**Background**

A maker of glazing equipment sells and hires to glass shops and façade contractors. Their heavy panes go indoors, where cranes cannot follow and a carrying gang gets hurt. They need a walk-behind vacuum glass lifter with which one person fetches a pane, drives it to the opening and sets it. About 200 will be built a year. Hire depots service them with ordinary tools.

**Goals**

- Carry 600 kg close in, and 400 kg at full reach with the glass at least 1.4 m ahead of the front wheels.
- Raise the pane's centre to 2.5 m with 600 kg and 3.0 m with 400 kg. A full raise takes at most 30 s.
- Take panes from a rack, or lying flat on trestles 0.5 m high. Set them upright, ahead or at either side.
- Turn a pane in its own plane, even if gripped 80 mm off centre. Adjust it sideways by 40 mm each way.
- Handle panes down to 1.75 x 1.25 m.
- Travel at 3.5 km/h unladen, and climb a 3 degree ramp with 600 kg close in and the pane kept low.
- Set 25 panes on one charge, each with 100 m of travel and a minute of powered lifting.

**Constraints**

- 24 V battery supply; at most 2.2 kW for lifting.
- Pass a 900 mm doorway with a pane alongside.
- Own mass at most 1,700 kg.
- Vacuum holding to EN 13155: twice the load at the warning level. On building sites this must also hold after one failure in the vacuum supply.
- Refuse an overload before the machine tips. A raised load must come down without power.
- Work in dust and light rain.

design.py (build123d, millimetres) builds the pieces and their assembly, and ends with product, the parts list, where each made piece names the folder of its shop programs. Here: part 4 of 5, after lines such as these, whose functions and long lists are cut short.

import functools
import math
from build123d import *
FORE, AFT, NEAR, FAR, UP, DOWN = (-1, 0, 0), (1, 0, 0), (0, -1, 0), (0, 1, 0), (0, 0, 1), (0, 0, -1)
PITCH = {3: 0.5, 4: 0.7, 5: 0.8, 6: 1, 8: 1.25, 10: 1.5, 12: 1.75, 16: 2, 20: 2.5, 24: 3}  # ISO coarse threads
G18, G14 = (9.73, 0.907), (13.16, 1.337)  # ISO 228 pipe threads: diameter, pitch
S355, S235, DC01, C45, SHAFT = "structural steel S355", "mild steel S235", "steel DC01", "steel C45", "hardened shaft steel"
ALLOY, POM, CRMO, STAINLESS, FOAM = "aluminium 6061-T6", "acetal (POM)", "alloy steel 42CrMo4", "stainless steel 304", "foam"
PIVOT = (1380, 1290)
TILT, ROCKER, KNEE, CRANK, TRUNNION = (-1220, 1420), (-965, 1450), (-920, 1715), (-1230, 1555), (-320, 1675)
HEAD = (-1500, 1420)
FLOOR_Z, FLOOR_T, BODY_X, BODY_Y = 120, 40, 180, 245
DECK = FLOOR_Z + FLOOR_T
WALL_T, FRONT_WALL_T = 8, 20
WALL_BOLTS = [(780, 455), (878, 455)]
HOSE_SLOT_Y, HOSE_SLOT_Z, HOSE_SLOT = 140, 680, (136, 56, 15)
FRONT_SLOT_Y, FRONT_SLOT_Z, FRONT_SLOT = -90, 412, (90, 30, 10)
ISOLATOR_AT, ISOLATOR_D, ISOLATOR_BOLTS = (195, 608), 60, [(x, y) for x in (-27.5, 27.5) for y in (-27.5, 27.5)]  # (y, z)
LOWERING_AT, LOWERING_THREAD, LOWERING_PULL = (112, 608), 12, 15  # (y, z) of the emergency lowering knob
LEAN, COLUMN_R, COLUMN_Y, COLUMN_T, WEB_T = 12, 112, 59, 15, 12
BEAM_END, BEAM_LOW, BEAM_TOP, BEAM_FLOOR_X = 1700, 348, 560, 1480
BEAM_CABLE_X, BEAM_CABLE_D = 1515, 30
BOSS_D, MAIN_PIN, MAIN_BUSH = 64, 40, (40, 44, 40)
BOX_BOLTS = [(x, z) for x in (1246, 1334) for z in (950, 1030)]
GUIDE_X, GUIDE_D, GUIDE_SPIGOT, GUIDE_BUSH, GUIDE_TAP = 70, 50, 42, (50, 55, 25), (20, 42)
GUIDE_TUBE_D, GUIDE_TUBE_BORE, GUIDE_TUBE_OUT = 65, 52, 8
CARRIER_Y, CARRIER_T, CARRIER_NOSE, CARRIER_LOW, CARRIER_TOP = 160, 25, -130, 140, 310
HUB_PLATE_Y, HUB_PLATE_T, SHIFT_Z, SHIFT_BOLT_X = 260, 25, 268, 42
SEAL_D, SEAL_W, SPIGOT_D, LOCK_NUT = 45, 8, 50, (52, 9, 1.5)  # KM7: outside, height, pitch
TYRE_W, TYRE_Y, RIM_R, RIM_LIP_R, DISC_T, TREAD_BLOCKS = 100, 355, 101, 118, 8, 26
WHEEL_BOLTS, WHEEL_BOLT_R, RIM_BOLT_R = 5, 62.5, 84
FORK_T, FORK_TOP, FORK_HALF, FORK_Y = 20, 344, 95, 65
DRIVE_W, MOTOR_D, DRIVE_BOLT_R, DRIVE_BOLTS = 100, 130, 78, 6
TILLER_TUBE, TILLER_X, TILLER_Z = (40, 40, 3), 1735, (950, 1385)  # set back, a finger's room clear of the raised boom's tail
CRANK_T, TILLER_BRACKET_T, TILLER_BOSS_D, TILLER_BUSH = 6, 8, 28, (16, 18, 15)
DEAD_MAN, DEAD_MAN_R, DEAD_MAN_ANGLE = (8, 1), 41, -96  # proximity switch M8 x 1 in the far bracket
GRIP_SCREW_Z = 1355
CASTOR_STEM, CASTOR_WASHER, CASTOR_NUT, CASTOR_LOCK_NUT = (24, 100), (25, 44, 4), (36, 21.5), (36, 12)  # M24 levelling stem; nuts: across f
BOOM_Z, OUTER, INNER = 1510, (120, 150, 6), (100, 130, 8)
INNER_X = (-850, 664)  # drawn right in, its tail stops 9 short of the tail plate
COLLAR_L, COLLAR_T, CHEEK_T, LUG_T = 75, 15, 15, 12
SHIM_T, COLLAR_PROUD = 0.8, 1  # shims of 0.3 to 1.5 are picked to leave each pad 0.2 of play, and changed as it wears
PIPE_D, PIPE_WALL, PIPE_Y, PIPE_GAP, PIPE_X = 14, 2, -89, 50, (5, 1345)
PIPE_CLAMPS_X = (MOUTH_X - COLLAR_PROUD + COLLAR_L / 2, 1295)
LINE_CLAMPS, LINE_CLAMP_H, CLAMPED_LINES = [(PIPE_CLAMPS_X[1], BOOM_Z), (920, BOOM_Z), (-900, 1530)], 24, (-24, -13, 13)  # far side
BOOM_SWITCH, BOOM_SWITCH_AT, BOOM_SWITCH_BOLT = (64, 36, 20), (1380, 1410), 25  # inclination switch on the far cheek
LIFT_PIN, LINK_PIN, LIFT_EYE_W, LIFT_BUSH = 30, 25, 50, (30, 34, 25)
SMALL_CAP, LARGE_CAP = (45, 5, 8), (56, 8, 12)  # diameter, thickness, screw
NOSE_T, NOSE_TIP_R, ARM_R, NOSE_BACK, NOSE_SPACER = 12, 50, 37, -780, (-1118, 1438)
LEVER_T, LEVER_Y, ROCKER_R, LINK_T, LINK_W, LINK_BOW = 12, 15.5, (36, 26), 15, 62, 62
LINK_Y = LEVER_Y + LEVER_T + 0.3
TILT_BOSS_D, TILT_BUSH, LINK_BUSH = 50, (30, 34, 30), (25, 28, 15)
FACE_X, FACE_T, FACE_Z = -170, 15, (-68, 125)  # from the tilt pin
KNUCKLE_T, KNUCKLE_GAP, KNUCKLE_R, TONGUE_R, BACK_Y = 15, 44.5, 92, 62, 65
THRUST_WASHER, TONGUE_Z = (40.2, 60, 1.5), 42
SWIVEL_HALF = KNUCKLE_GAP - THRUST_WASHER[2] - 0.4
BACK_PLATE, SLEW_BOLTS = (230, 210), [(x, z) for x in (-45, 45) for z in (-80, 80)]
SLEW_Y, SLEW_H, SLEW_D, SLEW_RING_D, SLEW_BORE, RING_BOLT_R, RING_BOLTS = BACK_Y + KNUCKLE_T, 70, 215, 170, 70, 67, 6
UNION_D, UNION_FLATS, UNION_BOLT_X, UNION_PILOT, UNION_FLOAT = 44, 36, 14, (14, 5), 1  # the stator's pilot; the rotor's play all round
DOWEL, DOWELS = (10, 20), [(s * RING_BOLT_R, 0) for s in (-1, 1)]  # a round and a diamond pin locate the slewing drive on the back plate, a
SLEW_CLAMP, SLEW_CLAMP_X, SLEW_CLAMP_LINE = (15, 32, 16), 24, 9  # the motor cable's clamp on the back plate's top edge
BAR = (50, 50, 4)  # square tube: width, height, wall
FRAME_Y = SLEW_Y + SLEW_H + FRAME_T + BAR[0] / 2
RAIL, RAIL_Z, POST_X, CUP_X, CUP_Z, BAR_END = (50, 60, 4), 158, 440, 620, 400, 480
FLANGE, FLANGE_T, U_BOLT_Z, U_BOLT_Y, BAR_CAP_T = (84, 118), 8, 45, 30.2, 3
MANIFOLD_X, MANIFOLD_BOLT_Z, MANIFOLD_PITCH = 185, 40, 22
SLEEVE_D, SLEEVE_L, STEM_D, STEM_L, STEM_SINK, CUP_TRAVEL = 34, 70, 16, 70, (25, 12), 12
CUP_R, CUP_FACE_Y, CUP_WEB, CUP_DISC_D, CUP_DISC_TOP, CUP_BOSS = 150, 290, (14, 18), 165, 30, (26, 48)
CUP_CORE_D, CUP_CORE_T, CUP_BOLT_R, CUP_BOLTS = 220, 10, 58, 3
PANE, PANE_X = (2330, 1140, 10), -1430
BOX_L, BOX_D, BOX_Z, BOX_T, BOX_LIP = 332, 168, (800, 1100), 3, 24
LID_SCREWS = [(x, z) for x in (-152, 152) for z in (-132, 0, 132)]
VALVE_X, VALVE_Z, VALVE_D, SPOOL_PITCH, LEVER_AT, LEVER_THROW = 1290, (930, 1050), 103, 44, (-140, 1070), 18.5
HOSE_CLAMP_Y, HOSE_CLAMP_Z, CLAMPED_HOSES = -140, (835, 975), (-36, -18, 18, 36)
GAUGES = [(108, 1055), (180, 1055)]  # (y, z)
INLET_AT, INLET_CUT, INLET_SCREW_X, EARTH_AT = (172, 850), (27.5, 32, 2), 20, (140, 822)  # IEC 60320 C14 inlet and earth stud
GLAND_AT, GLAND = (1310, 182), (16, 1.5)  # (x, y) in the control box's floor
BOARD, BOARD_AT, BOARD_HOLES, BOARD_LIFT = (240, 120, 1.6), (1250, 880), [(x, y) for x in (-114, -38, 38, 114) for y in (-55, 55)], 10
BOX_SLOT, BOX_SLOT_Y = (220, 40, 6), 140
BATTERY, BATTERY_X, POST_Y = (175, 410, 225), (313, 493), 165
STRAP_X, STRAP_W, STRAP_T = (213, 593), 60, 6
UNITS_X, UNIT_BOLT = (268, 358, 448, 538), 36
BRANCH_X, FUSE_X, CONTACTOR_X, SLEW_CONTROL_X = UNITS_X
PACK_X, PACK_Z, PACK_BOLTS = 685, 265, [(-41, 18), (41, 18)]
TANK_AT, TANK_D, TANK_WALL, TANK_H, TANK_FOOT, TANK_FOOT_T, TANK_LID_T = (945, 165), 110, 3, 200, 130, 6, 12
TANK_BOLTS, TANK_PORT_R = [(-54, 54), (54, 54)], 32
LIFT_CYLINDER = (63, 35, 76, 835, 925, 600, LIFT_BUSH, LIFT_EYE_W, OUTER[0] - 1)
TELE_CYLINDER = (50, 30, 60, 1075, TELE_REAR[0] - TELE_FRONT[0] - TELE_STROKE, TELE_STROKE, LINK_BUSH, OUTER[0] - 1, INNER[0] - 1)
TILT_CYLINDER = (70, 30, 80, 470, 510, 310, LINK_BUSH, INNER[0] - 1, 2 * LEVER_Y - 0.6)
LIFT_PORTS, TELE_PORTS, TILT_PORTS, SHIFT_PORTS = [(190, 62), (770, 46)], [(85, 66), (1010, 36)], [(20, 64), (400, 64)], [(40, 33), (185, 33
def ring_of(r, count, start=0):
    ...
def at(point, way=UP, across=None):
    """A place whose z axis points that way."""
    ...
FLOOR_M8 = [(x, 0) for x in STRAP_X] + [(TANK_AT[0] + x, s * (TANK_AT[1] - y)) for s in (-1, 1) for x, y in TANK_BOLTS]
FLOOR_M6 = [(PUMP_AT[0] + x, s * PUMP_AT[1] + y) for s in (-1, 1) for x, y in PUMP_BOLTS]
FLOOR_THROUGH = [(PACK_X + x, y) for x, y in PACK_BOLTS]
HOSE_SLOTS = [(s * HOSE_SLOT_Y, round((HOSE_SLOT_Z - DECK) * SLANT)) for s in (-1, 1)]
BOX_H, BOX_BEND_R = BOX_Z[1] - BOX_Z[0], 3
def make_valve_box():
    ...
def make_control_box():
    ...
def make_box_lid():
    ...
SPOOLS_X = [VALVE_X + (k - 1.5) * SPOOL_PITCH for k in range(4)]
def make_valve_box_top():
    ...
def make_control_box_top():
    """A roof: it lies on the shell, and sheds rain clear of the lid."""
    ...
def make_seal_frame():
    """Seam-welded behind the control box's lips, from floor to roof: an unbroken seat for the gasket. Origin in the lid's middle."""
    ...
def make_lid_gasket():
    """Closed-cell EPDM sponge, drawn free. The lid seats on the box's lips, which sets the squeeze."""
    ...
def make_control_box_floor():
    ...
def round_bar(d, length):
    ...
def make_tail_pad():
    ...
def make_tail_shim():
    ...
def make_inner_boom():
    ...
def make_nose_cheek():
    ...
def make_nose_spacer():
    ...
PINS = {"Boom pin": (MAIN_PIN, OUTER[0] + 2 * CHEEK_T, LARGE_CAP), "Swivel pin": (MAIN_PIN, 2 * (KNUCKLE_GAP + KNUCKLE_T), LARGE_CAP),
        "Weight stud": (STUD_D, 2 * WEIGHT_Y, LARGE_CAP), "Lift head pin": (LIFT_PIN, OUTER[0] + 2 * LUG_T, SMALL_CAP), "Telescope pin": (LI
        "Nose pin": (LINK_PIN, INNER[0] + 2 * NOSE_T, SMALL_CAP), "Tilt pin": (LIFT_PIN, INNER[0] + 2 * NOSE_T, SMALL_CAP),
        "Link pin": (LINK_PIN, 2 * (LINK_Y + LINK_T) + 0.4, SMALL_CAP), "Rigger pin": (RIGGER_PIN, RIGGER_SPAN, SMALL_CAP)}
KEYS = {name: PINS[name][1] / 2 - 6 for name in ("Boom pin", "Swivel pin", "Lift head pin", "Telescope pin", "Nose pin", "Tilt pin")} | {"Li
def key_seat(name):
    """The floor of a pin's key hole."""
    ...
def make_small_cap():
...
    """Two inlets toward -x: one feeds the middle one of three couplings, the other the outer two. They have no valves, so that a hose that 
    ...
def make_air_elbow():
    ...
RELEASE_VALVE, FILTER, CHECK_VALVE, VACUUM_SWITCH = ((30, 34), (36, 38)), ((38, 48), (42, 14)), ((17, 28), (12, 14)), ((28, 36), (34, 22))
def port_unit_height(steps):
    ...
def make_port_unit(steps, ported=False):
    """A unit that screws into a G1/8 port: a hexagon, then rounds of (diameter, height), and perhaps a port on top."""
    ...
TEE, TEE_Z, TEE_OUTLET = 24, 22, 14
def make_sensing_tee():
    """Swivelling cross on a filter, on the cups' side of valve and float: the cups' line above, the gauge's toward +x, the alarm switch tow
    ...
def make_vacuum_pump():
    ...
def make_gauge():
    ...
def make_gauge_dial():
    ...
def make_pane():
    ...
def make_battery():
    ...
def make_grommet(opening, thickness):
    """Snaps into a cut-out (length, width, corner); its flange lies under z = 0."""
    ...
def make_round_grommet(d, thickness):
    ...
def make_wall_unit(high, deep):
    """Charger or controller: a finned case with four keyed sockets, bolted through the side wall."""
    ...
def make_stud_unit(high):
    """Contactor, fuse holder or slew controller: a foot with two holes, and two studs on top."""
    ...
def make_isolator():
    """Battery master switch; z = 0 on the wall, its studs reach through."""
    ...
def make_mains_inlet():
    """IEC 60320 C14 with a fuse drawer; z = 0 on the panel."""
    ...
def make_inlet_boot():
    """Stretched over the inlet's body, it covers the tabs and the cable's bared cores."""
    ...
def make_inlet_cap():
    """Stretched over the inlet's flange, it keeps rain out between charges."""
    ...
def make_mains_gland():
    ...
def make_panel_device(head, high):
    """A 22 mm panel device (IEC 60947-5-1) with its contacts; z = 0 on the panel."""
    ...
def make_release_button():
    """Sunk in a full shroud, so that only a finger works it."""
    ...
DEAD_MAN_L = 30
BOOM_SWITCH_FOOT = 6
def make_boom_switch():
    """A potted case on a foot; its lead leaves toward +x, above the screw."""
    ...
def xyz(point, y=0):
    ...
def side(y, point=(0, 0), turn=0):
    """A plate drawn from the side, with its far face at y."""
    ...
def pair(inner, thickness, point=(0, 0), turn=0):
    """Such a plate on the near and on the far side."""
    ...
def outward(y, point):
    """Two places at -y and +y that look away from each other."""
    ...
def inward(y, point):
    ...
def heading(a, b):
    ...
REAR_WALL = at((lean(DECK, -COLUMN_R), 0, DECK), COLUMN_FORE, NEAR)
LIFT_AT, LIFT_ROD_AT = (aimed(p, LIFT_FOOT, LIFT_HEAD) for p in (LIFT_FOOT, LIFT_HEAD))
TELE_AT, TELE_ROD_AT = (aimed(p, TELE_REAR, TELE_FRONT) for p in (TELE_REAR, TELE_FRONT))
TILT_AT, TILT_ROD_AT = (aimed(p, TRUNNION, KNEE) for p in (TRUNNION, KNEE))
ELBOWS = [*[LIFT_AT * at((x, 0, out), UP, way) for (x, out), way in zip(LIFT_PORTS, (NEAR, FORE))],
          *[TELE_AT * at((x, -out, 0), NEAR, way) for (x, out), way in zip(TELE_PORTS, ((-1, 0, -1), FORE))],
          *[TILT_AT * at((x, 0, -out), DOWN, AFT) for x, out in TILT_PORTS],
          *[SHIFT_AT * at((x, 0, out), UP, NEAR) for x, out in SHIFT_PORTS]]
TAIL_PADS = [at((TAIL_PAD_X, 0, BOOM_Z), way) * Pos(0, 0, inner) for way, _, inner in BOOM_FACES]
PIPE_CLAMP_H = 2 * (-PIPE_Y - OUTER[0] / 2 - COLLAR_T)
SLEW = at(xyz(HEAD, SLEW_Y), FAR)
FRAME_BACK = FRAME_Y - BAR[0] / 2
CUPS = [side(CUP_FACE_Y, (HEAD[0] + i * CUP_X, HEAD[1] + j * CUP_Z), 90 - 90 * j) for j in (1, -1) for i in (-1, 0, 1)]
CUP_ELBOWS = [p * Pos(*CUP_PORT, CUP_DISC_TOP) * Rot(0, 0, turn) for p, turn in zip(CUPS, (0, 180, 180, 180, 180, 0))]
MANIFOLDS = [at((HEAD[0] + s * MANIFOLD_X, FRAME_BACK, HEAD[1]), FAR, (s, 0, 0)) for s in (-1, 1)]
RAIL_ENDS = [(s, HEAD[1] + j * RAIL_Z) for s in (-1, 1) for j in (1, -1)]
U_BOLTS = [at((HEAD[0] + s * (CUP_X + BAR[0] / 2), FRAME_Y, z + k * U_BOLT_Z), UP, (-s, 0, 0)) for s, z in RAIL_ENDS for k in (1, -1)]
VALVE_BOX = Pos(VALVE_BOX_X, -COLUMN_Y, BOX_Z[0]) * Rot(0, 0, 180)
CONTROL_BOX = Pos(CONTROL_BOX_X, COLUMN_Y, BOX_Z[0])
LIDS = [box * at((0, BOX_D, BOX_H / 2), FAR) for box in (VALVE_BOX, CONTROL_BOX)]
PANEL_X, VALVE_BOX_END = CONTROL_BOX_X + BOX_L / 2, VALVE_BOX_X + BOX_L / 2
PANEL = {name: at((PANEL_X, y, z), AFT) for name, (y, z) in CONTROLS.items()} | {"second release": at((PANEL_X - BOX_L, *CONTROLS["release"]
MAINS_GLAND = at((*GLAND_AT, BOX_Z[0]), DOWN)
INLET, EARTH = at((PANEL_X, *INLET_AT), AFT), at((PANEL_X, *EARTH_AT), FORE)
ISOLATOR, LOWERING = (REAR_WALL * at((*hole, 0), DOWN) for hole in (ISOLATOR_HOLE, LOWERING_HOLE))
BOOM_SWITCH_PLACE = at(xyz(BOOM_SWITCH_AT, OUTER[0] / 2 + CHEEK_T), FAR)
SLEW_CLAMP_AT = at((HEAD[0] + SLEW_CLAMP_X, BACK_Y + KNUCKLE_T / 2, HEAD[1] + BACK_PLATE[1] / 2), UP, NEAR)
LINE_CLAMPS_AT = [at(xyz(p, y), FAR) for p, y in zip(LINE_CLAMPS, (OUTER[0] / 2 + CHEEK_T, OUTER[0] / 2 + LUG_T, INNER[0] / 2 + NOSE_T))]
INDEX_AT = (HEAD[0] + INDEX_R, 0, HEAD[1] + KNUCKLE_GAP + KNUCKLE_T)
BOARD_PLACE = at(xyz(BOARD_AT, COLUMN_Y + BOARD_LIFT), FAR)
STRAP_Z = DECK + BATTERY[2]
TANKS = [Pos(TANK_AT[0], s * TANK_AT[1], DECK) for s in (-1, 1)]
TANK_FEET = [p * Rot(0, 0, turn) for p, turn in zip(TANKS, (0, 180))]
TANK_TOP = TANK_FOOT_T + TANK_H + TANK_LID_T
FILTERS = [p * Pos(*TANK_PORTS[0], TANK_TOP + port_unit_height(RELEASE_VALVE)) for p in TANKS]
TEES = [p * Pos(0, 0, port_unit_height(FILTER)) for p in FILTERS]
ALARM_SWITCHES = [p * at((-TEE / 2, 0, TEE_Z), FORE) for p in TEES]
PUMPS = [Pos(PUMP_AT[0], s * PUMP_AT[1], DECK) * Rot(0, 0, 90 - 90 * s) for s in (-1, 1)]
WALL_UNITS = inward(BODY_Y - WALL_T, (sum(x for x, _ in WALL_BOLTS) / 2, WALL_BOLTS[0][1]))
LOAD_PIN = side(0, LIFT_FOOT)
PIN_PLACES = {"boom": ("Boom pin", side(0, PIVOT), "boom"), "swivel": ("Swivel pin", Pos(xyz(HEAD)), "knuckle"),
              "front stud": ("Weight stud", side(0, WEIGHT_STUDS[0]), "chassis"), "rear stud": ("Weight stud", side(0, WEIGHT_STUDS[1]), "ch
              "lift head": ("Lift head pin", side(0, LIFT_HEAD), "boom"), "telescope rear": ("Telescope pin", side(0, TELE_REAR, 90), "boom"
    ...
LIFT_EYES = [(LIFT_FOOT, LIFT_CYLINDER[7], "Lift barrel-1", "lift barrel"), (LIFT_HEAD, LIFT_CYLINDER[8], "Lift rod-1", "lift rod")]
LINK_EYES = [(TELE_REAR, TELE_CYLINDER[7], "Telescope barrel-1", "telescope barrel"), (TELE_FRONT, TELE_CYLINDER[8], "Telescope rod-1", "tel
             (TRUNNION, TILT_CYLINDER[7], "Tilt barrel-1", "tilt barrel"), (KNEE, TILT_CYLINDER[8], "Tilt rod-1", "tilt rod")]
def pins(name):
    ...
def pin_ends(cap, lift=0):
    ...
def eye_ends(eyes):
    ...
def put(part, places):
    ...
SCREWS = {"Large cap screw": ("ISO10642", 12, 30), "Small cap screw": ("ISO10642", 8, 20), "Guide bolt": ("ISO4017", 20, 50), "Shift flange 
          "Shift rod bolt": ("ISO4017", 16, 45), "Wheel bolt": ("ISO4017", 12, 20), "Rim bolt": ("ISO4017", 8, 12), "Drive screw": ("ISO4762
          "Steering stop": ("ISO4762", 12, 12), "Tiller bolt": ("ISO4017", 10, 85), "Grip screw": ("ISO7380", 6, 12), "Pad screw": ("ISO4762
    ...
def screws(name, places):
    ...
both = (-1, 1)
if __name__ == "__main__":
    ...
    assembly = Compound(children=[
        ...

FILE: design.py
        *put(make_clamp_block(64, 78, PIPE_CLAMP_H, (-PIPE_GAP / 2, PIPE_GAP / 2), PIPE_D, 8), [side(-OUTER[0] / 2 - COLLAR_T, (x, BOOM_Z)) for x in PIPE_CLAMPS_X]),  # Pipe clamp
        *screws("Pipe clamp screw", [side(PIPE_Y - PIPE_CLAMP_H / 2, (x, BOOM_Z)) for x in PIPE_CLAMPS_X]),  # Pipe clamp screw
        *put(make_clamp_block(30, 64, LINE_CLAMP_H, (*CLAMPED_LINES, -CLAMPED_LINES[0]), 7, 8), LINE_CLAMPS_AT),  # Line clamp
        *screws("Line clamp screw", [p * Pos(0, 0, LINE_CLAMP_H) for p in LINE_CLAMPS_AT]),  # Line clamp screw
        BOOM_SWITCH_PLACE * make_boom_switch(),  # Boom switch-1

        *screws("Switch screw", [BOOM_SWITCH_PLACE * Pos(s * BOOM_SWITCH_BOLT, 0, BOOM_SWITCH_FOOT) for s in both]),  # Switch screw
        *put(make_bush(*MAIN_BUSH), [*inward(COLUMN_Y + 0.5, PIVOT), Pos(xyz(HEAD)) * Pos(0, 0, -SWIVEL_HALF), Pos(xyz(HEAD)) * at((0, 0, SWIVEL_HALF), DOWN)]),  # Main bush
        LIFT_AT * make_lift_barrel(),  # Lift barrel-1
        LIFT_ROD_AT * make_piston_rod(LIFT_CYLINDER, 64),  # Lift rod-1
        *put(make_bush(*LIFT_BUSH), eye_ends(LIFT_EYES)),  # Lift bush
        TELE_AT * make_barrel(TELE_CYLINDER, TELE_PORTS, NEAR),  # Telescope barrel-1
        TELE_ROD_AT * make_piston_rod(TELE_CYLINDER),  # Telescope rod-1
        at((INNER_X[0], 0, BOOM_Z), AFT) * make_inner_boom(),  # Inner boom-1
        *put(make_tail_shim(), TAIL_PADS),  # Tail shim
        *put(make_tail_pad(), [p * Pos(0, 0, SHIM_T) for p in TAIL_PADS]),  # Tail pad
        *put(make_nose_cheek(), pair(INNER[0] / 2, NOSE_T, TILT)),  # Nose cheek
        side(0, NOSE_SPACER) * make_nose_spacer(),  # Nose spacer-1
        *screws("Spacer bolt", outward(INNER[0] / 2 + NOSE_T, NOSE_SPACER)),  # Spacer bolt
        TILT_AT * make_tilt_barrel(),  # Tilt barrel-1
        TILT_ROD_AT * make_piston_rod(TILT_CYLINDER),  # Tilt rod-1
        *put(make_hose_elbow(), ELBOWS),  # Hose elbow
        # tilt linkage and head
        *put(make_rocker_plate(), pair(LEVER_Y, LEVER_T, ROCKER, heading(ROCKER, KNEE))),  # Rocker plate
        *put(make_tilt_boss(), [side((INNER[0] - 1) / 2, p) for p in (TILT, ROCKER)]),  # Tilt boss
        *put(make_bush(*TILT_BUSH), [p for q in (TILT, ROCKER) for p in inward((INNER[0] - 1) / 2, q)]),  # Tilt bush
        *put(make_tilt_link(), pair(LINK_Y, LINK_T, CRANK, heading(CRANK, KNEE))),  # Tilt link
        *put(make_bush(*LINK_BUSH), [p for q in (KNEE, CRANK) for p in outward(LINK_Y, q)] + eye_ends(LINK_EYES)),  # Link bush
        *put(make_bracket_plate(), pair(LEVER_Y, LEVER_T, TILT)),  # Bracket plate
        at((TILT[0] + FACE_X - FACE_T, 0, TILT[1]), AFT) * make_bracket_face(),  # Bracket face-1
        *put(make_tongue(), [Pos(HEAD[0], 0, HEAD[1] + z) for z in (TONGUE_Z - KNUCKLE_T, -TONGUE_Z)]),  # Tongue
        Pos(HEAD[0], 0, HEAD[1] - SWIVEL_HALF) * make_swivel_boss(),  # Swivel boss-1
        *put(make_ring(*THRUST_WASHER), [Pos(xyz(HEAD)) * at((0, 0, s * SWIVEL_HALF), (0, 0, s)) for s in both]),  # Thrust washer
        *put(make_knuckle_plate(), [Pos(HEAD[0], 0, HEAD[1] + z) for z in (KNUCKLE_GAP, -KNUCKLE_GAP - KNUCKLE_T)]),  # Knuckle plate
        side(SLEW_Y, HEAD) * make_back_plate(),  # Back plate-1
        Pos(INDEX_AT) * make_index_pin(),  # Index pin-1
        SLEW * make_slew_housing(),  # Slew housing-1
        SLEW * make_slew_ring(),  # Slew ring-1
        SLEW * make_slew_motor(),  # Slew motor-1
        *screws("Slew screw", [side(BACK_Y, HEAD) * Pos(p) for p in SLEW_BOLTS]),  # Slew screw
        *put(make_dowel(), [SLEW * Pos(*DOWELS[0], z) for z in (0, SLEW_H)]),  # Slew dowel
        *put(make_diamond_pin(), [SLEW * at((*DOWELS[1], z), way) for z, way in ((0, UP), (SLEW_H, DOWN))]),  # Diamond pin
        SLEW_CLAMP_AT * make_clamp_block(*SLEW_CLAMP, (SLEW_CLAMP_LINE,), 7, 6),  # Slew clamp-1
        *screws("Slew clamp screw", [SLEW_CLAMP_AT * Pos(0, 0, SLEW_CLAMP[2])]),  # Slew clamp screw
        SLEW * make_union_stator(),  # Union stator-1
        SLEW * make_union_rotor(),  # Union rotor-1
        *screws("Union screw", [side(BACK_Y, HEAD) * Pos(s * UNION_BOLT_X, 0) for s in both]),  # Union screw
        # pins
        *pins("Boom pin"),  # Boom pin
        *pins("Swivel pin"),  # Swivel pin
        *pins("Weight stud"),  # Weight stud
        LOAD_PIN * make_load_pin(),  # Load pin-1
        *pins("Lift head pin"),  # Lift head pin
        *pins("Telescope pin"),  # Telescope pin
        *pins("Nose pin"),  # Nose pin
        *pins("Tilt pin"),  # Tilt pin
        *pins("Link pin"),  # Link pin
        *pins("Rigger pin"),  # Rigger pin
        *put(make_pin_key(), [place * key_seat(piece) for piece, place, _ in PIN_PLACES.values() if piece in KEYS]),  # Pin key
        *put(make_large_cap(), pin_ends(LARGE_CAP)),  # Large cap
        *screws("Large cap screw", pin_ends(LARGE_CAP, LARGE_CAP[1])),  # Large cap screw
        *put(make_small_cap(), pin_ends(SMALL_CAP)),  # Small cap
        *screws("Small cap screw", pin_ends(SMALL_CAP, SMALL_CAP[1])),  # Small cap screw
        # cup frame
        side(FRAME_BACK, HEAD) * make_frame_plate(),  # Frame plate-1
        *screws("Ring screw", [at(xyz(HEAD, FRAME_BACK), FAR) * Pos(p) for p in ring_of(RING_BOLT_R, RING_BOLTS, 30)]),  # Ring screw
        *put(make_frame_rail(), [at((HEAD[0] - RAIL_HALF, FRAME_Y, HEAD[1] + j * RAIL_Z), AFT) for j in (1, -1)]),  # Frame rail
        *put(make_frame_post(), [Pos(HEAD[0] + s * POST_X, FRAME_Y, HEAD[1] - POST_HALF) for s in both]),  # Frame post
        *put(make_rail_flange(), [at((HEAD[0] + s * RAIL_HALF, FRAME_Y, z), (s, 0, 0)) for s, z in RAIL_ENDS]),  # Rail flange
        *put(make_middle_arm(), [at((HEAD[0], FRAME_Y, HEAD[1] + j * STUB_Z), (0, 0, j)) for j in (1, -1)]),  # Middle arm
        *put(make_crossbar(), [Pos(HEAD[0] + s * CUP_X, FRAME_Y, HEAD[1] - BAR_END) for s in both]),  # Crossbar
        *put(make_bar_cap(), [at((HEAD[0] + i * CUP_X, FRAME_Y, HEAD[1] + j * BAR_END), (0, 0, j)) for j in (1, -1) for i in (-1, 0, 1)]),  # Bar cap
        *put(make_u_bolt(), U_BOLTS),  # U bolt
        *put(make_lock_nut(10), [p * at((BAR[0] + FLANGE_T, s * U_BOLT_Y, 0), AFT) for p in U_BOLTS for s in both]),  # U bolt nut
        *put(make_cup_sleeve(), [p * at((0, 0, CUP_FACE_Y - FRAME_BACK), DOWN) for p in CUPS]),  # Cup sleeve
        *put(make_cup_stem(), [p * Pos(0, 0, CUP_BOSS[1] + STEM_L) for p in CUPS]),  # Cup stem
        *put(make_cup_spring(), [p * Pos(0, 0, CUP_DISC_TOP) for p in CUPS]),  # Cup spring
        *put(make_cup_disc(), CUPS),  # Cup disc
        *put(make_cup_pad(), CUPS),  # Cup pad
        *put(make_cup_core(), [p * Pos(0, 0, CUP_WEB[0] - CUP_CORE_T) for p in CUPS]),  # Cup core
        *put(make_ring(8.7, 14, 1), [p * Pos(*q, CUP_DISC_TOP) for p in CUPS for q in CUP_SCREWS]),  # Bonded seal
        *screws("Cup screw", [p * Pos(*q, CUP_DISC_TOP + 1) for p in CUPS for q in CUP_SCREWS]),  # Cup screw
        *put(make_air_elbow(), CUP_ELBOWS),  # Air elbow
        *put(make_manifold(), MANIFOLDS),  # Manifold
        *screws("Manifold screw", [p * Pos(0, s * MANIFOLD_BOLT_Z, 26) for p in MANIFOLDS for s in both]),  # Manifold screw
        at((PANE_X, CUP_FACE_Y, HEAD[1]), FAR) * make_pane(),  # Pane-1
        # boxes
        VALVE_BOX * make_valve_box(),  # Valve box-1
        VALVE_BOX * Pos(0, 0, BOX_H - BOX_T) * make_valve_box_top(),  # Valve box top-1
        Pos(VALVE_X, -COLUMN_Y - BOX_T, VALVE_Z[0]) * make_valve_bank(),  # Valve bank-1
        *put(make_valve_lever(), [Pos(x, *LEVER_AT) for x in SPOOLS_X]),  # Valve lever
        *put(make_lever_knob(), [Pos(x, *LEVER_AT) for x in SPOOLS_X]),  # Lever knob
        *screws("Valve screw", [side(-COLUMN_Y - BOX_T - VALVE_D, p) for p in BOX_BOLTS]),  # Valve screw
        *put(make_clamp_block(60, 96, 26, CLAMPED_HOSES, 13, 6), [at((VALVE_BOX_END, HOSE_CLAMP_Y, z), AFT, UP) for z in HOSE_CLAMP_Z]),  # Hose clamp
        *put(make_clinch_nut(6), [at((VALVE_BOX_END - BOX_T, HOSE_CLAMP_Y, z), FORE) for z in HOSE_CLAMP_Z]),  # Hose clamp nut
        *screws("Hose clamp screw", [at((VALVE_BOX_END + 26, HOSE_CLAMP_Y, z), AFT) for z in HOSE_CLAMP_Z]),  # Hose clamp screw
        CONTROL_BOX * make_control_box(),  # Control box-1
        CONTROL_BOX * Pos(0, 0, BOX_H) * make_control_box_top(),  # Control box top-1
        LIDS[1] * at((0, 0, -BOX_T), DOWN) * make_seal_frame(),  # Seal frame-1
        LIDS[1] * Pos(0, 0, -BOX_T) * make_lid_gasket(),  # Lid gasket-1
        CONTROL_BOX * make_control_box_floor(),  # Control box floor-1
        CONTROL_BOX * Pos(0, BOX_SLOT_Y - COLUMN_Y, 0) * make_grommet(BOX_SLOT, BOX_T),  # Box grommet-1
        *screws("Box screw", [at(xyz(p, COLUMN_Y + BOX_T), FAR) for p in BOX_BOLTS]),  # Box screw
        *put(make_box_lid(), LIDS),  # Box lid
        *put(make_clinch_nut(5), [p * at((*q, -BOX_T), DOWN) for p in LIDS for q in LID_SCREWS]),  # Lid nut
        *screws("Lid screw", [p * Pos(*q, BOX_T) for p in LIDS for q in LID_SCREWS]),  # Lid screw
        *put(make_ring(3, 4.2, BOARD_LIFT), [BOARD_PLACE * Pos(*p, -BOARD_LIFT) for p in BOARD_HOLES]),  # Standoff
        BOARD_PLACE * make_relay_board(),  # Relay board-1
        *screws("Board screw", [BOARD_PLACE * Pos(*p, BOARD[2]) for p in BOARD_HOLES]),  # Board screw
        PANEL["stop"] * make_panel_device(40, 39),  # Stop button-1
        PANEL["key"] * make_panel_device(22, 24),  # Key switch-1
        PANEL["alarm lamp"] * make_panel_device(28, 21),  # Alarm lamp-1
        PANEL["hold lamp"] * make_panel_device(28, 21),  # Hold lamp-1
        PANEL["overload lamp"] * make_panel_device(28, 21),  # Overload lamp-1
        PANEL["battery"] * make_panel_device(28, 21),  # Battery gauge-1
        *put(make_release_button(), [PANEL["release"], PANEL["second release"]]),  # Release button
        PANEL["grip"] * make_panel_device(24, 20),  # Grip button-1
        INLET * make_mains_inlet(),  # Mains inlet-1
        *screws("Inlet screw", [INLET * Pos(s * INLET_SCREW_X, 0, 3) for s in both]),  # Inlet screw
        INLET * make_inlet_boot(),  # Inlet boot-1
        INLET * make_inlet_cap(),  # Inlet cap-1
        MAINS_GLAND * make_mains_gland(),  # Mains gland-1
        MAINS_GLAND * at((0, 0, -BOX_T), DOWN) * make_plain_nut(22, GLAND[0], 5),  # Gland nut-1
        EARTH * round_bar(5, 12),  # Earth stud-1
        EARTH * Pos(0, 0, BOX_T) * make_ring(5.3, 9.5, 0.8),  # Earth tag-1
        EARTH * Pos(0, 0, BOX_T + 0.8) * make_lock_nut(5),  # Earth nut-1
        *put(make_plain_nut(27, 22, 6), [p * Pos(0, 0, -BOX_T - 6) for p in PANEL.values()]),  # Panel nut
        *put(make_gauge(), [at((PANEL_X, *p), AFT) for p in GAUGES]),  # Gauge
        *put(make_gauge_dial(), [at((PANEL_X, *p), AFT) for p in GAUGES]),  # Gauge dial
        *put(make_plain_nut(19, G14[0], 6), [at((PANEL_X - BOX_T, *p), FORE) for p in GAUGES]),  # Gauge nut
        # under the hood
        *put(make_battery(), [Pos(x, 0, DECK) for x in BATTERY_X]),  # Battery
        Pos(STRAP_X[0], 0, STRAP_Z) * make_battery_strap(),  # Battery strap-1
        *put(make_screw("ROD", 8, 260), [Pos(x, 0, DECK + 244) for x in STRAP_X]),  # Strap rod
        *put(make_lock_nut(8), [Pos(x, 0, STRAP_Z + STRAP_T) for x in STRAP_X]),  # Strap nut
        Pos(CONTACTOR_X, 0, STRAP_Z + STRAP_T) * make_stud_unit(70),  # Contactor-1
        Pos(FUSE_X, 0, STRAP_Z + STRAP_T) * make_stud_unit(34),  # Fuse-1
        Pos(BRANCH_X, 0, STRAP_Z + STRAP_T) * make_stud_unit(24),  # Branch fuse-1
        Pos(SLEW_CONTROL_X, 0, STRAP_Z + STRAP_T) * make_stud_unit(56),  # Slew controller-1
        ISOLATOR * make_isolator(),  # Isolator-1
        *screws("Isolator screw", [ISOLATOR * Pos(*p, 8) for p in ISOLATOR_BOLTS]),  # Isolator screw
        LOWERING * make_lowering_bush(),  # Lowering bush-1
        LOWERING * make_lowering_knob(),  # Lowering knob-1
        *screws("Unit screw", [Pos(x + s * UNIT_BOLT, 0, STRAP_Z + STRAP_T + 5) for x in UNITS_X for s in both]),  # Unit screw
        *put(make_grommet(HOSE_SLOT, WALL_T), [REAR_WALL * Pos(p) for p in HOSE_SLOTS]),  # Wall grommet
        at((BODY_X, FRONT_SLOT_Y, FRONT_SLOT_Z), AFT) * make_grommet(FRONT_SLOT, FRONT_WALL_T),  # Front grommet-1
        at((BEAM_CABLE_X, 0, BEAM_TOP), DOWN) * make_round_grommet(BEAM_CABLE_D, WEB_T),  # Beam grommet-1
        Pos(PACK_X, 0, DECK) * make_power_pack(),  # Power pack-1
        *screws("Pack screw", [at((*p, FLOOR_Z), DOWN) for p in FLOOR_THROUGH]),  # Pack screw
        *put(make_vacuum_pump(), PUMPS),  # Vacuum pump
        *screws("Pump screw", [Pos(*p, DECK + 5) for p in FLOOR_M6]),  # Pump screw
        *put(make_tank_foot(), TANK_FEET),  # Tank foot
        *put(make_tank_shell(), [p * Pos(0, 0, TANK_FOOT_T) for p in TANKS]),  # Tank shell
        *put(make_tank_lid(), [p * Pos(0, 0, TANK_TOP - TANK_LID_T) for p in TANKS]),  # Tank lid
        *screws("Tank screw", [p * Pos(*q, TANK_FOOT_T) for p in TANK_FEET for q in TANK_BOLTS]),  # Tank screw
        *put(make_port_unit(RELEASE_VALVE, ported=True), [p * Pos(*TANK_PORTS[0], TANK_TOP) for p in TANKS]),  # Release valve
        *put(make_port_unit(FILTER, ported=True), FILTERS),  # Vacuum filter
        *put(make_sensing_tee(), TEES),  # Sensing tee
        *put(make_port_unit(VACUUM_SWITCH), ALARM_SWITCHES),  # Alarm switch
        *put(make_port_unit(CHECK_VALVE), [p * Pos(*TANK_PORTS[1], TANK_TOP) for p in TANKS]),  # Check valve
        *put(make_port_unit(VACUUM_SWITCH), [p * Pos(*TANK_PORTS[2], TANK_TOP) for p in TANKS]),  # Vacuum switch
        WALL_UNITS[0] * make_wall_unit(110, 55),  # Charger-1
        WALL_UNITS[1] * make_wall_unit(120, 60),  # Traction controller-1
        *screws("Wall screw", [p for q in WALL_BOLTS for p in outward(BODY_Y, q)]),  # Wall screw
    ])

    # ------------------------------------------------------------ pieces
    MAGENTA, DARK, ZINC = "#d8309c paint", "#27303a paint", "zinc steel"
    made = {
        (S355, MAGENTA): ["Floor plate", "Side wall", "Front wall", "Rear wall", "Column plate", "Front web", "Rear web", "Beam top", "Beam floor", "Beam end", "Pivot boss",
                          "Head tube", "Head flange", "Foot lug", "Axle carrier", "Upper lug", "Lower lug", "Lug backer", "Rigger stop", "Hub plate", "Stub axle", "Outrigger", "Rigger boss", "Castor boss", "Outer boom",
                          "Tail plate", "Collar bar", "Boom cheek", "Lift lug", "Sling bar", "Oil pipe", "Rocker plate", "Tilt boss", "Bracket plate",
                          "Bracket face", "Tongue", "Swivel boss", "Knuckle plate", "Back plate", "Frame plate", "Frame rail", "Frame post", "Rail flange", "Middle arm", "Crossbar",
                          "Bar cap", "Cup sleeve"],
        (S355, DARK): ["Fork crown", "Fork leg", "Tiller hub", "Tiller bracket", "Tiller crank", "Tiller boss", "Tiller tube", "Inner boom", "Nose cheek", "Battery strap",
                       "Tank foot", "Tank shell", "Tank lid"],
        (S355, ZINC): ["Spindle", "Seal sleeve", "Nut sleeve", "Guide tube", "Guide washer", "Nose spacer", "Weight stud", "Large cap", "Small cap", "Pad keeper"],
        ("structural steel S690", MAGENTA): ["Tilt link"],
        (S235, "#343f47 paint"): ["Counterweight"],
        (S235, MAGENTA): ["Column core"],
        (DC01, DARK): ["Hood top", "Near shoulder", "Far shoulder", "Hood skirt", "Front cover", "Cover side", "Valve box", "Valve box top", "Control box", "Control box top", "Control box floor",
                       "Seal frame", "Box lid"],
        (C45, "#4a5058 paint"): ["Wheel hub"],
        (SHAFT, "chrome"): ["Guide rod"],
        (CRMO, "chrome"): [name for name in PINS if name != "Weight stud"],
        (POM, "black plastic"): ["Mouth pad", "Tail pad"],
        (ALLOY, "aluminium"): ["Cup disc", "Cup core"],
        ("rubber NBR", "#f1eff3 rubber"): ["Cup pad"],
        (FOAM, "black rubber"): ["Lid gasket"],
        (STAINLESS, "stainless steel"): ["Mouth shim", "Tail shim", "Cup spring"],
        ("FR4", "green plastic"): ["Relay board"]}
    pieces = {name: {"folder": name.lower().replace(" ", "_"), "material": material, "finish": finish} for (material, finish), names in made.items() for name in names}
    pieces |= {name: {"bought": f"{standard} M{d}x{length}"} for name, (standard, d, length) in SCREWS.items()}
    for name in ("Cup screw", "Drive screw", "Cover screw", "Pad screw"):
        pieces[name]["finish"] = "blackened steel"
    for name in ("Large cap screw", "Small cap screw", "Hood screw", "Lid screw"):
        pieces[name]["finish"] = ZINC

    def threads(male, size, depth, *places):
        """Threads that start at each place and run against its z axis."""
        d, pitch = size if isinstance(size, tuple) else (size, PITCH[size])
        places = [p if isinstance(p, Location) else Pos(p) for p in places]
        return [{"male": male, "d": d, "pitch": pitch, "from": tuple(p.position), "to": tuple((p * Pos(0, 0, -depth)).position)} for p in places]

    pieces["Floor plate"]["threads"] = threads(False, 8, 20, *[(*p, FLOOR_T) for p in FLOOR_M8]) + threads(False, 6, 16, *[(*p, FLOOR_T) for p in FLOOR_M6])

    def buy(name, material, **parts):
        """Each part: finish, grams, threads."""
        for part, (finish, grams, *tapped_holes) in parts.items():
            pieces[part.replace("_", " ")] = {"bought": name, "material": material, "finish": finish, "grams": grams} | ({"threads": tapped_holes[0]} if tapped_holes else {})

    def ports(places, way):
        return threads(False, G14, 11, *[at((x, 0, 0), way) * Pos(0, 0, out) for x, out in places])

    origin, black, chrome = (0, 0, 0), "black plastic", "chrome"
    buy("hydraulic lift cylinder, double-acting 63/35, stroke 600, 180 bar, with counterbalance valve and cable-pull lowering valve", "steel",
        Lift_barrel=(DARK, 12700, ports(LIFT_PORTS, UP)), Lift_rod=(chrome, 8600))
    buy("hydraulic telescope cylinder, double-acting 50/30, stroke 780, 180 bar, with holding valve", "steel", Telescope_barrel=("#3b4450 paint", 11700, ports(TELE_PORTS, NEAR)), Telescope_rod=(chrome, 7300))
    buy("load-measuring pin 30 x 92, 60 kN, 24 V, two switching outputs", "stainless steel 420", Load_pin=("stainless steel", 760, threads(False, SMALL_CAP[2], 18, (0, 0, LOAD_PIN_HALF))))
    buy("emergency lowering pull cable 5 x 500 with knob, M12 bulkhead, stroke 15", "steel",
        Lowering_bush=(ZINC, 35, threads(True, LOWERING_THREAD, LOWERING_TAIL, origin)), Lowering_knob=("red plastic", 25))
    buy("two-axis inclination switch 24 V, two adjustable normally closed relay outputs, IP67", "aluminium", Boom_switch=("black paint", 80))
    buy("hardened dowel pin 10 m6 x 20, steel, ISO 8734", "steel", Slew_dowel=("ground steel", 12))
    buy("hardened diamond locating pin, steel, shank 6 m6 x 9, head 9.9 x 11", "steel", Diamond_pin=("ground steel", 6))
    buy("slotted spring pin ISO 8752 4 x 10", "spring steel", Pin_key=("blackened steel", 0.6))
    buy("hydraulic tilt cylinder, double-acting 70/30, stroke 310, 180 bar, with a counterbalance valve on each port and steel pilot pipes", "steel",
        Tilt_barrel=(DARK, 12700, ports(TILT_PORTS, DOWN)), Tilt_rod=(chrome, 3900))
    buy("hydraulic side shift cylinder, double-acting 40/25, stroke 100, 180 bar, front flange", "steel",
        Shift_barrel=(DARK, 2200, ports(SHIFT_PORTS, UP)), Shift_rod=(chrome, 1100, threads(False, 16, 28, at((CARRIER_Y - HUB_PLATE_Y, 0, 0), FORE))))
    buy("hydraulic power pack 24 V 2.2 kW, gear pump 6 L/min, 160 bar relief, 5 L tank, start solenoid", "steel",
        Power_pack=("black paint", 24000, threads(False, 10, 20, *[at((x, y, 0), DOWN) for x, y in PACK_BOLTS])))
    buy("hand valve bank, 4 spring-centred closed spools, 20 L/min, with pump switch and normally closed 24 V lock-out valve", "cast iron",
        Valve_bank=("black paint", 11000), Valve_lever=(ZINC, 80), Lever_knob=(black, 15))
    buy("hose banjo G1/4 with crimped tail DN6", "steel", Hose_elbow=(ZINC, 110, threads(True, G14, 9, origin)))
    buy("cutting-ring union 14 mm to hose DN6", "steel", Pipe_coupling=(ZINC, 100))
    buy("twin pipe clamp 14 mm", "PP", Pipe_clamp=(black, 140))
    buy("block clamp for four 7 mm lines, rubber-lined", "PP", Line_clamp=(black, 35))
    buy("block clamp for four 13 mm hoses", "PA6", Hose_clamp=("#cfc6b0 plastic", 140))
    buy("block clamp for one 7 mm cable", "PP", Slew_clamp=(black, 6))
    buy("block clamp for one 20 mm cable", "PP", Cable_clamp=(black, 25))
    buy("hub drive wheel 310 x 100, 24 V 1.2 kW motor, gearbox 30:1, spring brake, Hall sensor", "steel",
        Drive_motor=(DARK, 19000, threads(False, 10, 18, *[(*p, FORK_Y) for p in ring_of(DRIVE_BOLT_R, DRIVE_BOLTS)])), Drive_brake=("aluminium", 1900),
        Drive_rim=("grey paint", 10500), Drive_tyre=("#dca032 rubber", 3300))
    pieces["Drive tyre"]["material"] = "TPU"

    buy("solid tyre 4.00-8 on a five-hole split rim, 1090 kg at 6 km/h", "steel",
        Front_rim=("#4a5058 paint", 4400, threads(False, 8, DISC_T + 6, *[(*p, DISC_T) for p in ring_of(RIM_BOLT_R, WHEEL_BOLTS, 270)])), Front_tyre=("#33373c rubber", 10500))
    pieces["Front tyre"]["material"] = "rubber"
    buy("taper roller bearing 30207, 35 x 72 x 18.25", "bearing steel 100Cr6", Bearing_cup=("ground steel", 106), Bearing_cone=("ground steel", 214))
    buy("taper roller bearing 32910, 50 x 72 x 15", "bearing steel 100Cr6", Head_bearing_cup=("ground steel", 62), Head_bearing_cone=("ground steel", 128))
    buy("self-locking shaft nut KM7, M35x1.5", "steel", Bearing_nut=(ZINC, 70, threads(False, (35, LOCK_NUT[2]), LOCK_NUT[1], (0, 0, LOCK_NUT[1]))))
    buy("rotary shaft seal 45 x 72 x 8", "rubber NBR", Lip_seal=("black rubber", 25))
    buy("rotary shaft seal 60 x 72 x 8", "rubber NBR", Head_seal=("black rubber", 15))
    buy("hub grease cap 72", "steel", Hub_cap=("#8a9098 paint", 70))
    for name, (inside, outside, length) in {"Guide bush": GUIDE_BUSH, "Main bush": MAIN_BUSH, "Tilt bush": TILT_BUSH, "Lift bush": LIFT_BUSH, "Link bush": LINK_BUSH, "Tiller bush": TILLER_BUSH}.items():
        grams = round(math.pi / 4 * (outside ** 2 - inside ** 2) * length * 0.0075)
        buy(f"wrapped composite bush {inside} x {outside} x {length}", "mild steel strip with sintered bronze and PTFE lining", **{name: ("tin-plated steel", grams)})
    buy("bronze thrust washer 40 x 60 x 1.5", "bronze", Thrust_washer=("bronze", 20))
    buy("bonded seal M8, 8.7 x 14 x 1, nitrile, 400 bar", "steel", Bonded_seal=(ZINC, 0.55))
    buy("grooved clevis pin 16 x 74", "steel", Tiller_pin=(ZINC, 130))
    buy("grooved clevis pin 10 x 74, quenched and tempered", CRMO, Strut_foot_pin=(ZINC, 54))
    buy("grooved clevis pin 10 x 56", "steel", Strut_top_pin=(ZINC, 43))
    for name, d, grams in (("Pin circlip", 16, 0.8), ("Strut circlip", 10, 0.4), ("Guide circlip", GUIDE_TUBE_D, 18)):
        buy(f"shaft circlip DIN 471 {d} x {CIRCLIPS[d][1]}, groove {CIRCLIPS[d][0]} x {CIRCLIPS[d][1] + (0.15 if d > 40 else 0.1):g}", "spring steel", **{name: ("blackened steel", grams)})
        pieces[name]["flexible"] = True
    buy("drop pin with knob 12 x 98", "steel", Lock_pin=(ZINC, 105))
    buy("heavy-duty swivel castor 100 x 40, cast nylon on ball bearings, 700 kg, on a bolted levelling stem M24 x 100 of grade 8.8", "steel",
        Castor_stem=(ZINC, 700, threads(True, *CASTOR_STEM, origin)), Castor_fork=("black paint", 480), Castor_wheel=("#eab04a plastic", 420))
    buy("gas spring with bushed eyes 10/22, stroke 50, length 200, 900 N", "steel", Gas_spring_tube=("black paint", 180), Gas_spring_rod=("blackened steel", 140))
    buy("inductive proximity switch M8x1, 24 V, range 2 mm, normally open", "stainless steel 304", Dead_man_switch=("stainless steel", 9, threads(True, DEAD_MAN, DEAD_MAN_L, (0, 0, DEAD_MAN_L))))
    buy("tiller control head 24 V with butterfly throttle, belly button and slew rocker", "PA6",
        Tiller_head=("#56626d plastic", 1500, threads(False, 6, 12, *outward(TILLER_TUBE[0] / 2 - TILLER_TUBE[2] - 0.2, (0, GRIP_SCREW_Z - TILLER_Z[1])))),
        Throttle=("#f08a3c plastic", 45), Belly_button=("#b0404a plastic", 50))
    buy("ball lock pin 16 x 120, T handle, stainless, 110 kN double shear", "stainless steel 304", Index_pin=("stainless steel", 260))
    buy("slewing drive, self-locking worm gearbox 62:1 with 24 V 150 W geared motor, 600 N m", "steel",
        Slew_housing=(MAGENTA, 10500, threads(False, 12, 20, *[at((x, y, 0), DOWN) for x, y in SLEW_BOLTS])),
        Slew_ring=(MAGENTA, 4600, threads(False, 10, 18, *[(*p, SLEW_H) for p in ring_of(RING_BOLT_R, RING_BOLTS, 30)])), Slew_motor=(MAGENTA, 2400))
    buy("rotary union, two vacuum passages", "aluminium",
        Union_stator=("aluminium", 200, threads(False, 6, 13, *[at((s * UNION_BOLT_X, 0, 0), DOWN) for s in both])), Union_rotor=("aluminium", 210))
    buy("square U-bolt M10 for 50 mm tube", "steel", U_bolt=(MAGENTA, 130, threads(True, 10, 28, *[at((U_BOLT_L, s * U_BOLT_Y, 0), AFT) for s in both])))
    buy("shoulder screw ISO 7379 16 x 70, M12", "steel", Cup_stem=(ZINC, 160, threads(True, 12, 18, (0, 0, -STEM_L))))
    buy("push-in elbow G1/8, 6 mm tube, swivelling", "brass", Air_elbow=("brass", 16, threads(True, G18, 7, origin)))
    buy("two-circuit vacuum manifold with three straight-through couplings", "aluminium", Manifold=("aluminium", 300))
    buy("diaphragm vacuum pump 24 V 50 W, 35 L/min, -85 kPa", "aluminium", Vacuum_pump=("grey paint", 1300))
    buy("bistable vacuum valve 3/2, two coils 24 V 5 W, G1/8", "brass",
        Release_valve=(black, 220, threads(True, G18, 8, origin) + threads(False, G18, 10, (0, 0, port_unit_height(RELEASE_VALVE)))))
    buy("vacuum line filter with water trap and float, G1/8", "PC", Vacuum_filter=("clear", 70, threads(True, G18, 8, origin) + threads(False, G18, 10, (0, 0, port_unit_height(FILTER)))))
    buy("swivelling cross G1/8 with two push-in outlets 6 mm and a G1/8 port", "aluminium", Sensing_tee=("aluminium", 50, threads(True, G18, 8, origin) + threads(False, G18, 10, at((-TEE / 2, 0, TEE_Z), FORE))))
    buy("vacuum check valve G1/8", "brass", Check_valve=("brass", 50, threads(True, G18, 8, origin)))
    buy("vacuum switch G1/8, on at -70 kPa, off at -75 kPa", "brass", Vacuum_switch=(ZINC, 120, threads(True, G18, 8, origin)))
    buy("vacuum switch G1/8, changeover at -60 kPa", "brass", Alarm_switch=(ZINC, 120, threads(True, G18, 8, origin)))
    buy("panel vacuum gauge 52, -1 to 0 bar, G1/4", "steel", Gauge=(ZINC, 80, threads(True, G14, 20, origin)), Gauge_dial=("white plastic", 5))
    buy("hex lock nut G1/4", "brass", Gauge_nut=("brass", 9, threads(False, G14, 6, (0, 0, 6))))
    buy("sealed lead battery 12 V 120 Ah, M8 terminals", "ABS", Battery=("dark grey plastic", 36000))
    buy("battery charger 110-240 V to 24 V 25 A, with thermal cut-out", "aluminium", Charger=("aluminium", 1800, threads(False, 8, 12, *[at((s * 49, 0, 0), DOWN) for s in both])))
    buy("traction controller 24 V 120 A with brake output, dead-man, creep and inhibit inputs", "aluminium", Traction_controller=("aluminium", 1500, threads(False, 8, 12, *[at((s * 49, 0, 0), DOWN) for s in both])))
    buy("main contactor 24 V 200 A", "PA6", Contactor=(black, 560))
    buy("reversing DC motor controller 24 V, current limit 16 A, with its own 20 A fuse", "aluminium", Slew_controller=("aluminium", 260))
    buy("strip fuse 200 A in its holder", "PA6", Fuse=(black, 150))
    buy("strip fuse 30 A in its holder", "PA6", Branch_fuse=(black, 110))
    buy("battery isolator switch 24 V 300 A, M10 studs", "PA6", Isolator=("red plastic", 290))
    buy("IEC appliance inlet C14, 10 A, with fuse, screwed, 6.3 mm tabs", "PA6", Mains_inlet=(black, 18))
    buy("insulating boot for a C14 inlet", "rubber EPDM", Inlet_boot=("black rubber", 13))
    buy("sealing cap for a C14 inlet, IP54", "rubber EPDM", Inlet_cap=("black rubber", 5))
    buy("cable gland M16x1.5 with strain relief, 5 to 10 mm", "PA6", Mains_gland=("grey plastic", 7, threads(True, GLAND, 8, origin)))
    buy("gland lock nut M16x1.5", "PA6", Gland_nut=("grey plastic", 1.3, threads(False, GLAND, 5, (0, 0, 5))))
    buy("crimp ring terminal M5, 1.5 mm2, on paint-free metal", "copper", Earth_tag=("copper", 0.33))
    panel = (22, 1.5)
    buy("emergency stop switch 22 mm, twist release, 24 V 6 A", "PA6", Stop_button=("red plastic", 45, threads(True, panel, 16, origin)))
    buy("key switch 22 mm, 24 V 6 A", "PA6", Key_switch=(ZINC, 45, threads(True, panel, 16, origin)))
    buy("flashing lamp with sounder 22 mm, 24 V", "PA6", Alarm_lamp=("#e0a020 plastic", 30, threads(True, panel, 16, origin)))
    buy("signal lamp 22 mm, green, 24 V", "PA6", Hold_lamp=("green plastic", 25, threads(True, panel, 16, origin)))
    buy("signal lamp 22 mm, red, 24 V", "PA6", Overload_lamp=("red plastic", 25, threads(True, panel, 16, origin)))
    buy("battery charge indicator 22 mm, 24 V, with low warning", "PA6", Battery_gauge=(black, 25, threads(True, panel, 16, origin)))
    buy("shrouded push button 22 mm, 24 V 6 A", "PA6", Release_button=("blue plastic", 36, threads(True, panel, 16, origin)))
    buy("latching push button 22 mm, twist release, one make contact and one break, 24 V 6 A", "PA6", Grip_button=("white plastic", 40, threads(True, panel, 16, origin)))
    buy("panel nut M22x1.5", "brass", Panel_nut=(ZINC, 12, threads(False, panel, 6, (0, 0, 6))))
    buy("oblong cable grommet 136 x 56, for 8 mm plate", "rubber EPDM", Wall_grommet=("black rubber", 16))
    buy("oblong cable grommet 220 x 40, for 3 mm sheet", "rubber EPDM", Box_grommet=("black rubber", 15))
    buy("oblong cable grommet 90 x 30, for 20 mm plate", "rubber EPDM", Front_grommet=("black rubber", 15))
    buy("cable grommet 30, for 12 mm plate", "rubber EPDM", Beam_grommet=("black rubber", 7))
    buy("glass pane 2330 x 1140 x 10", "glass", Pane=("#2a3432 paint", 66400))  # tinted glass
    pieces["Pane"]["prop"] = True  # held by the vacuum, and listed with the frame
    pieces |= {"Tiller nut": {"bought": "ISO7040 M10"}, "U bolt nut": {"bought": "ISO7040 M10"}, "Strap nut": {"bought": "ISO7040 M8"}, "Castor nut": {"bought": "ISO4032 M24"},
               "Castor lock nut": {"bought": "ISO4035 M24"}, "Castor washer": {"bought": "ISO7089 M24"}, "Switch nut": {"bought": "ISO4035 M8x1"},
               "Strap rod": {"bought": "ROD M8x260"}, "Standoff": {"bought": f"STANDOFF M3x{BOARD_LIFT}"}, "Lid nut": {"bought": "CLINCH M5"},
               "Hose clamp nut": {"bought": "CLINCH M6"}, "Earth stud": {"bought": "STUD M5x12"}, "Earth nut": {"bought": "ISO7040 M5"}}

    # ------------------------------------------------------------ bodies
    def one(*names):
        return [f"{name}-1" for name in names]

    def nth(name, *numbers):
        return [f"{name}-{k}" for k in numbers]

    def span(name, first, last):
        return nth(name, *range(first, last + 1))

    def two(*names):
        return [copy for name in names for copy in nth(name, 1, 2)]

    def of_cup(name, k):
        return span(name, CUP_BOLTS * (k - 1) + 1, CUP_BOLTS * k)

    def pinned(name):
        """One of PIN_PLACES: the pin, its two caps, their two screws, and its key if it has one."""
        *_, piece = so_far = [p for p, _, _ in PIN_PLACES.values()][:list(PIN_PLACES).index(name) + 1]
        cap = "Large cap" if PINS[piece][2] == LARGE_CAP else "Small cap"
        last = 2 * sum(PINS[p][2] == PINS[piece][2] for p in so_far)
        return [f"{piece}-{so_far.count(piece)}", *nth(cap, last - 1, last), *nth(cap + " screw", last - 1, last), *[f"Pin key-{sum(p in KEYS for p in so_far)}"] * (piece in KEYS)]

    load_pin_cap = [f"{name}-{len(pin_ends(SMALL_CAP))}" for name in ("Small cap", "Small cap screw")]
    eye_bushes = {copy: (body, nth(name, first + 2 * k, first + 2 * k + 1)) for name, first, eyes in (("Lift bush", 1, LIFT_EYES), ("Link bush", 5, LINK_EYES)) for k, (_, _, copy, body) in enumerate(eyes)}
    sides = {1: "near", 2: "far"}
    bodies = {
        "chassis": one("Floor plate"),
        "axle": [*two("Guide rod", "Hub plate", "Stub axle", "Bearing nut"), *span("Guide washer", 1, 4), *span("Guide bolt", 1, 4), *span("Bearing cone", 1, 4), *one("Shift rod", "Shift rod bolt")],
        "fork": [*one("Fork crown", "Fork leg", "Spindle", "Drive motor", "Drive brake", "Tiller hub", "Tiller bolt", "Tiller nut", "Tiller pin", "Pin circlip", "Strut foot pin", "Strut circlip"),
                 *one("Seal sleeve", "Head bearing cone", "Nut sleeve", "Cable clamp", "Dead man switch", "Switch nut"), *two("Tiller bracket", "Cable clamp screw"),
                 *span("Drive screw", 1, DRIVE_BOLTS), "Bearing cone-5", "Bearing nut-3"],
        "drive wheel": one("Drive rim", "Drive tyre"),
        "tiller": [*one("Tiller boss", "Tiller tube", "Tiller head", "Belly button", "Strut top pin"), *two("Tiller crank", "Tiller bush", "Throttle", "Grip screw"), "Strut circlip-2"],
        "strut tube": one("Gas spring tube"), "strut rod": one("Gas spring rod"),
        "boom": [*one("Outer boom", "Tail plate", "Sling bar", "Boom switch"), *two("Boom cheek", "Lift lug", "Oil pipe", "Pipe clamp", "Pipe clamp screw", "Line clamp", "Line clamp screw", "Switch screw"),
                 *[c for name in ("Collar bar", "Mouth shim", "Mouth pad", "Pad keeper", "Pipe coupling") for c in span(name, 1, 4)], *span("Pad screw", 1, 8)],
        "telescope barrel": ["Telescope barrel-1", *nth("Hose elbow", 3, 4)], "telescope rod": one("Telescope rod"),
        "lift barrel": ["Lift barrel-1", *two("Hose elbow")], "lift rod": one("Lift rod"),
        "jib": [*one("Inner boom", "Nose spacer"), *two("Nose cheek", "Spacer bolt"), *span("Tail shim", 1, 4), *span("Tail pad", 1, 4), "Line clamp-3", "Line clamp screw-3"],
        "tilt barrel": ["Tilt barrel-1", *nth("Hose elbow", 5, 6)], "tilt rod": one("Tilt rod"),
        "rocker": [*two("Rocker plate"), "Tilt boss-2", *nth("Tilt bush", 3, 4)],
        "links": [*two("Tilt link"), *span("Link bush", 1, 4)],
        "bracket": [*two("Bracket plate", "Tongue", "Tilt bush", "Thrust washer"), *one("Tilt boss", "Bracket face", "Swivel boss"), *nth("Main bush", 3, 4)],
        "knuckle": [*two("Knuckle plate", "Union screw"), *one("Back plate", "Slew dowel", "Diamond pin", "Slew housing", "Slew motor", "Union stator", "Slew clamp", "Slew clamp screw"), *span("Slew screw", 1, 4)],
        "index pin": one("Index pin"), "inlet cap": one("Inlet cap"), "lowering knob": one("Lowering knob"),
        "frame": [*one("Frame plate", "Slew ring", "Union rotor", "Pane"), *two("Frame rail", "Frame post", "Middle arm", "Crossbar", "Manifold"), *span("Rail flange", 1, 4), *span("Manifold screw", 1, 4),
                  *[c for name in ("Ring screw", "Bar cap", "Cup sleeve", "Cup spring") for c in span(name, 1, 6)], *span("U bolt", 1, 8), *span("U bolt nut", 1, 16), "Slew dowel-2", "Diamond pin-2"]}
    for k, where in sides.items():
        bodies[f"{where} wheel"] = [f"{name}-{k}" for name in ("Wheel hub", "Lip seal", "Hub cap", "Front rim", "Front tyre")] + nth("Bearing cup", 2 * k - 1, 2 * k) + [
            c for name in ("Wheel bolt", "Rim bolt") for c in span(name, WHEEL_BOLTS * (k - 1) + 1, WHEEL_BOLTS * k)]
        bodies[f"{where} outrigger"] = [f"{name}-{k}" for name in ("Outrigger", "Rigger boss", "Castor boss", "Castor washer", "Castor nut", "Castor lock nut", "Castor stem")]
        bodies |= {f"{where} lock": [f"Lock pin-{k}"], f"{where} castor": [f"Castor fork-{k}"], f"{where} castor wheel": [f"Castor wheel-{k}"]}
    for k in range(1, 7):
        bodies[f"cup {k}"] = [f"{name}-{k}" for name in ("Cup stem", "Cup disc", "Cup pad", "Cup core", "Air elbow")] + of_cup("Bonded seal", k) + of_cup("Cup screw", k)
    for k in range(1, 5):
        bodies[f"lever {k}"] = [f"Valve lever-{k}", f"Lever knob-{k}"]
    for name, (_, _, body) in PIN_PLACES.items():
        bodies[body] += pinned(name)
    for body, bushes in eye_bushes.values():
        bodies[body] += bushes

    # ------------------------------------------------------------ joins; MAG fillet and corner welds, dressed flush at the bosses' ends
    def join(how, firsts, seconds):
        return [[a, b, how] for a in firsts for b in seconds]

    def paired(how, firsts, seconds):
        return [[a, b, how] for a, b in zip(firsts, seconds, strict=True)]

    def doubled(copies):
        return [c for c in copies for _ in range(2)]

    cup_bars = ["Crossbar-1", "Middle arm-1", "Crossbar-2", "Crossbar-1", "Middle arm-2", "Crossbar-2"]
    joins = [
        *join("weld", one("Floor plate"), [*two("Column plate", "Side wall", "Foot lug", "Lower lug", "Lug backer"), *one("Front wall", "Rear wall")]),
        *join("weld", two("Column plate"), one("Front web", "Rear web", "Beam top", "Beam floor", "Beam end", "Rear wall")),
        *paired("weld", two("Column plate"), two("Column core")), *join("weld", one("Head tube"), one("Head flange")),
        *join("weld", two("Side wall"), one("Front wall", "Rear wall")), *join("weld", two("Axle carrier"), one("Front wall")),
        *paired("weld", two("Upper lug", "Lug backer"), two("Side wall") * 2), *paired("weld", two("Rigger stop"), two("Upper lug")), *paired("weld", two("Rigger stop"), two("Lower lug")),
        *join("weld", one("Hood top"), one("Near shoulder", "Far shoulder")), *paired("weld", one("Near shoulder", "Far shoulder"), two("Hood skirt")),
        *join("weld", one("Front cover"), two("Cover side")), *paired("weld", two("Hub plate"), two("Stub axle")),
        *join("weld", one("Fork crown"), one("Fork leg", "Spindle")), *join("weld", one("Tiller hub"), two("Tiller bracket")), *join("weld", two("Tiller crank"), one("Tiller tube", "Tiller boss")),
        *paired("weld", two("Outrigger") * 2, two("Castor boss", "Rigger boss")),
        *join("weld", one("Outer boom"), ["Tail plate-1", *span("Collar bar", 1, 4), *two("Boom cheek", "Lift lug")]), *join("weld", one("Sling bar"), two("Lift lug")),
        *join("weld", one("Inner boom"), two("Nose cheek")), *join("weld", ["Tilt boss-2"], two("Rocker plate")), *join("weld", two("Bracket plate"), one("Tilt boss", "Bracket face")),
        *join("weld", two("Tongue"), one("Bracket face", "Swivel boss")), *join("weld", one("Back plate"), two("Knuckle plate")),
        *join("weld", two("Frame rail"), ["Frame plate-1", *two("Frame post")]), *paired("weld", two("Frame rail") * 2, span("Rail flange", 1, 4)), *paired("weld", two("Frame rail"), two("Middle arm")),
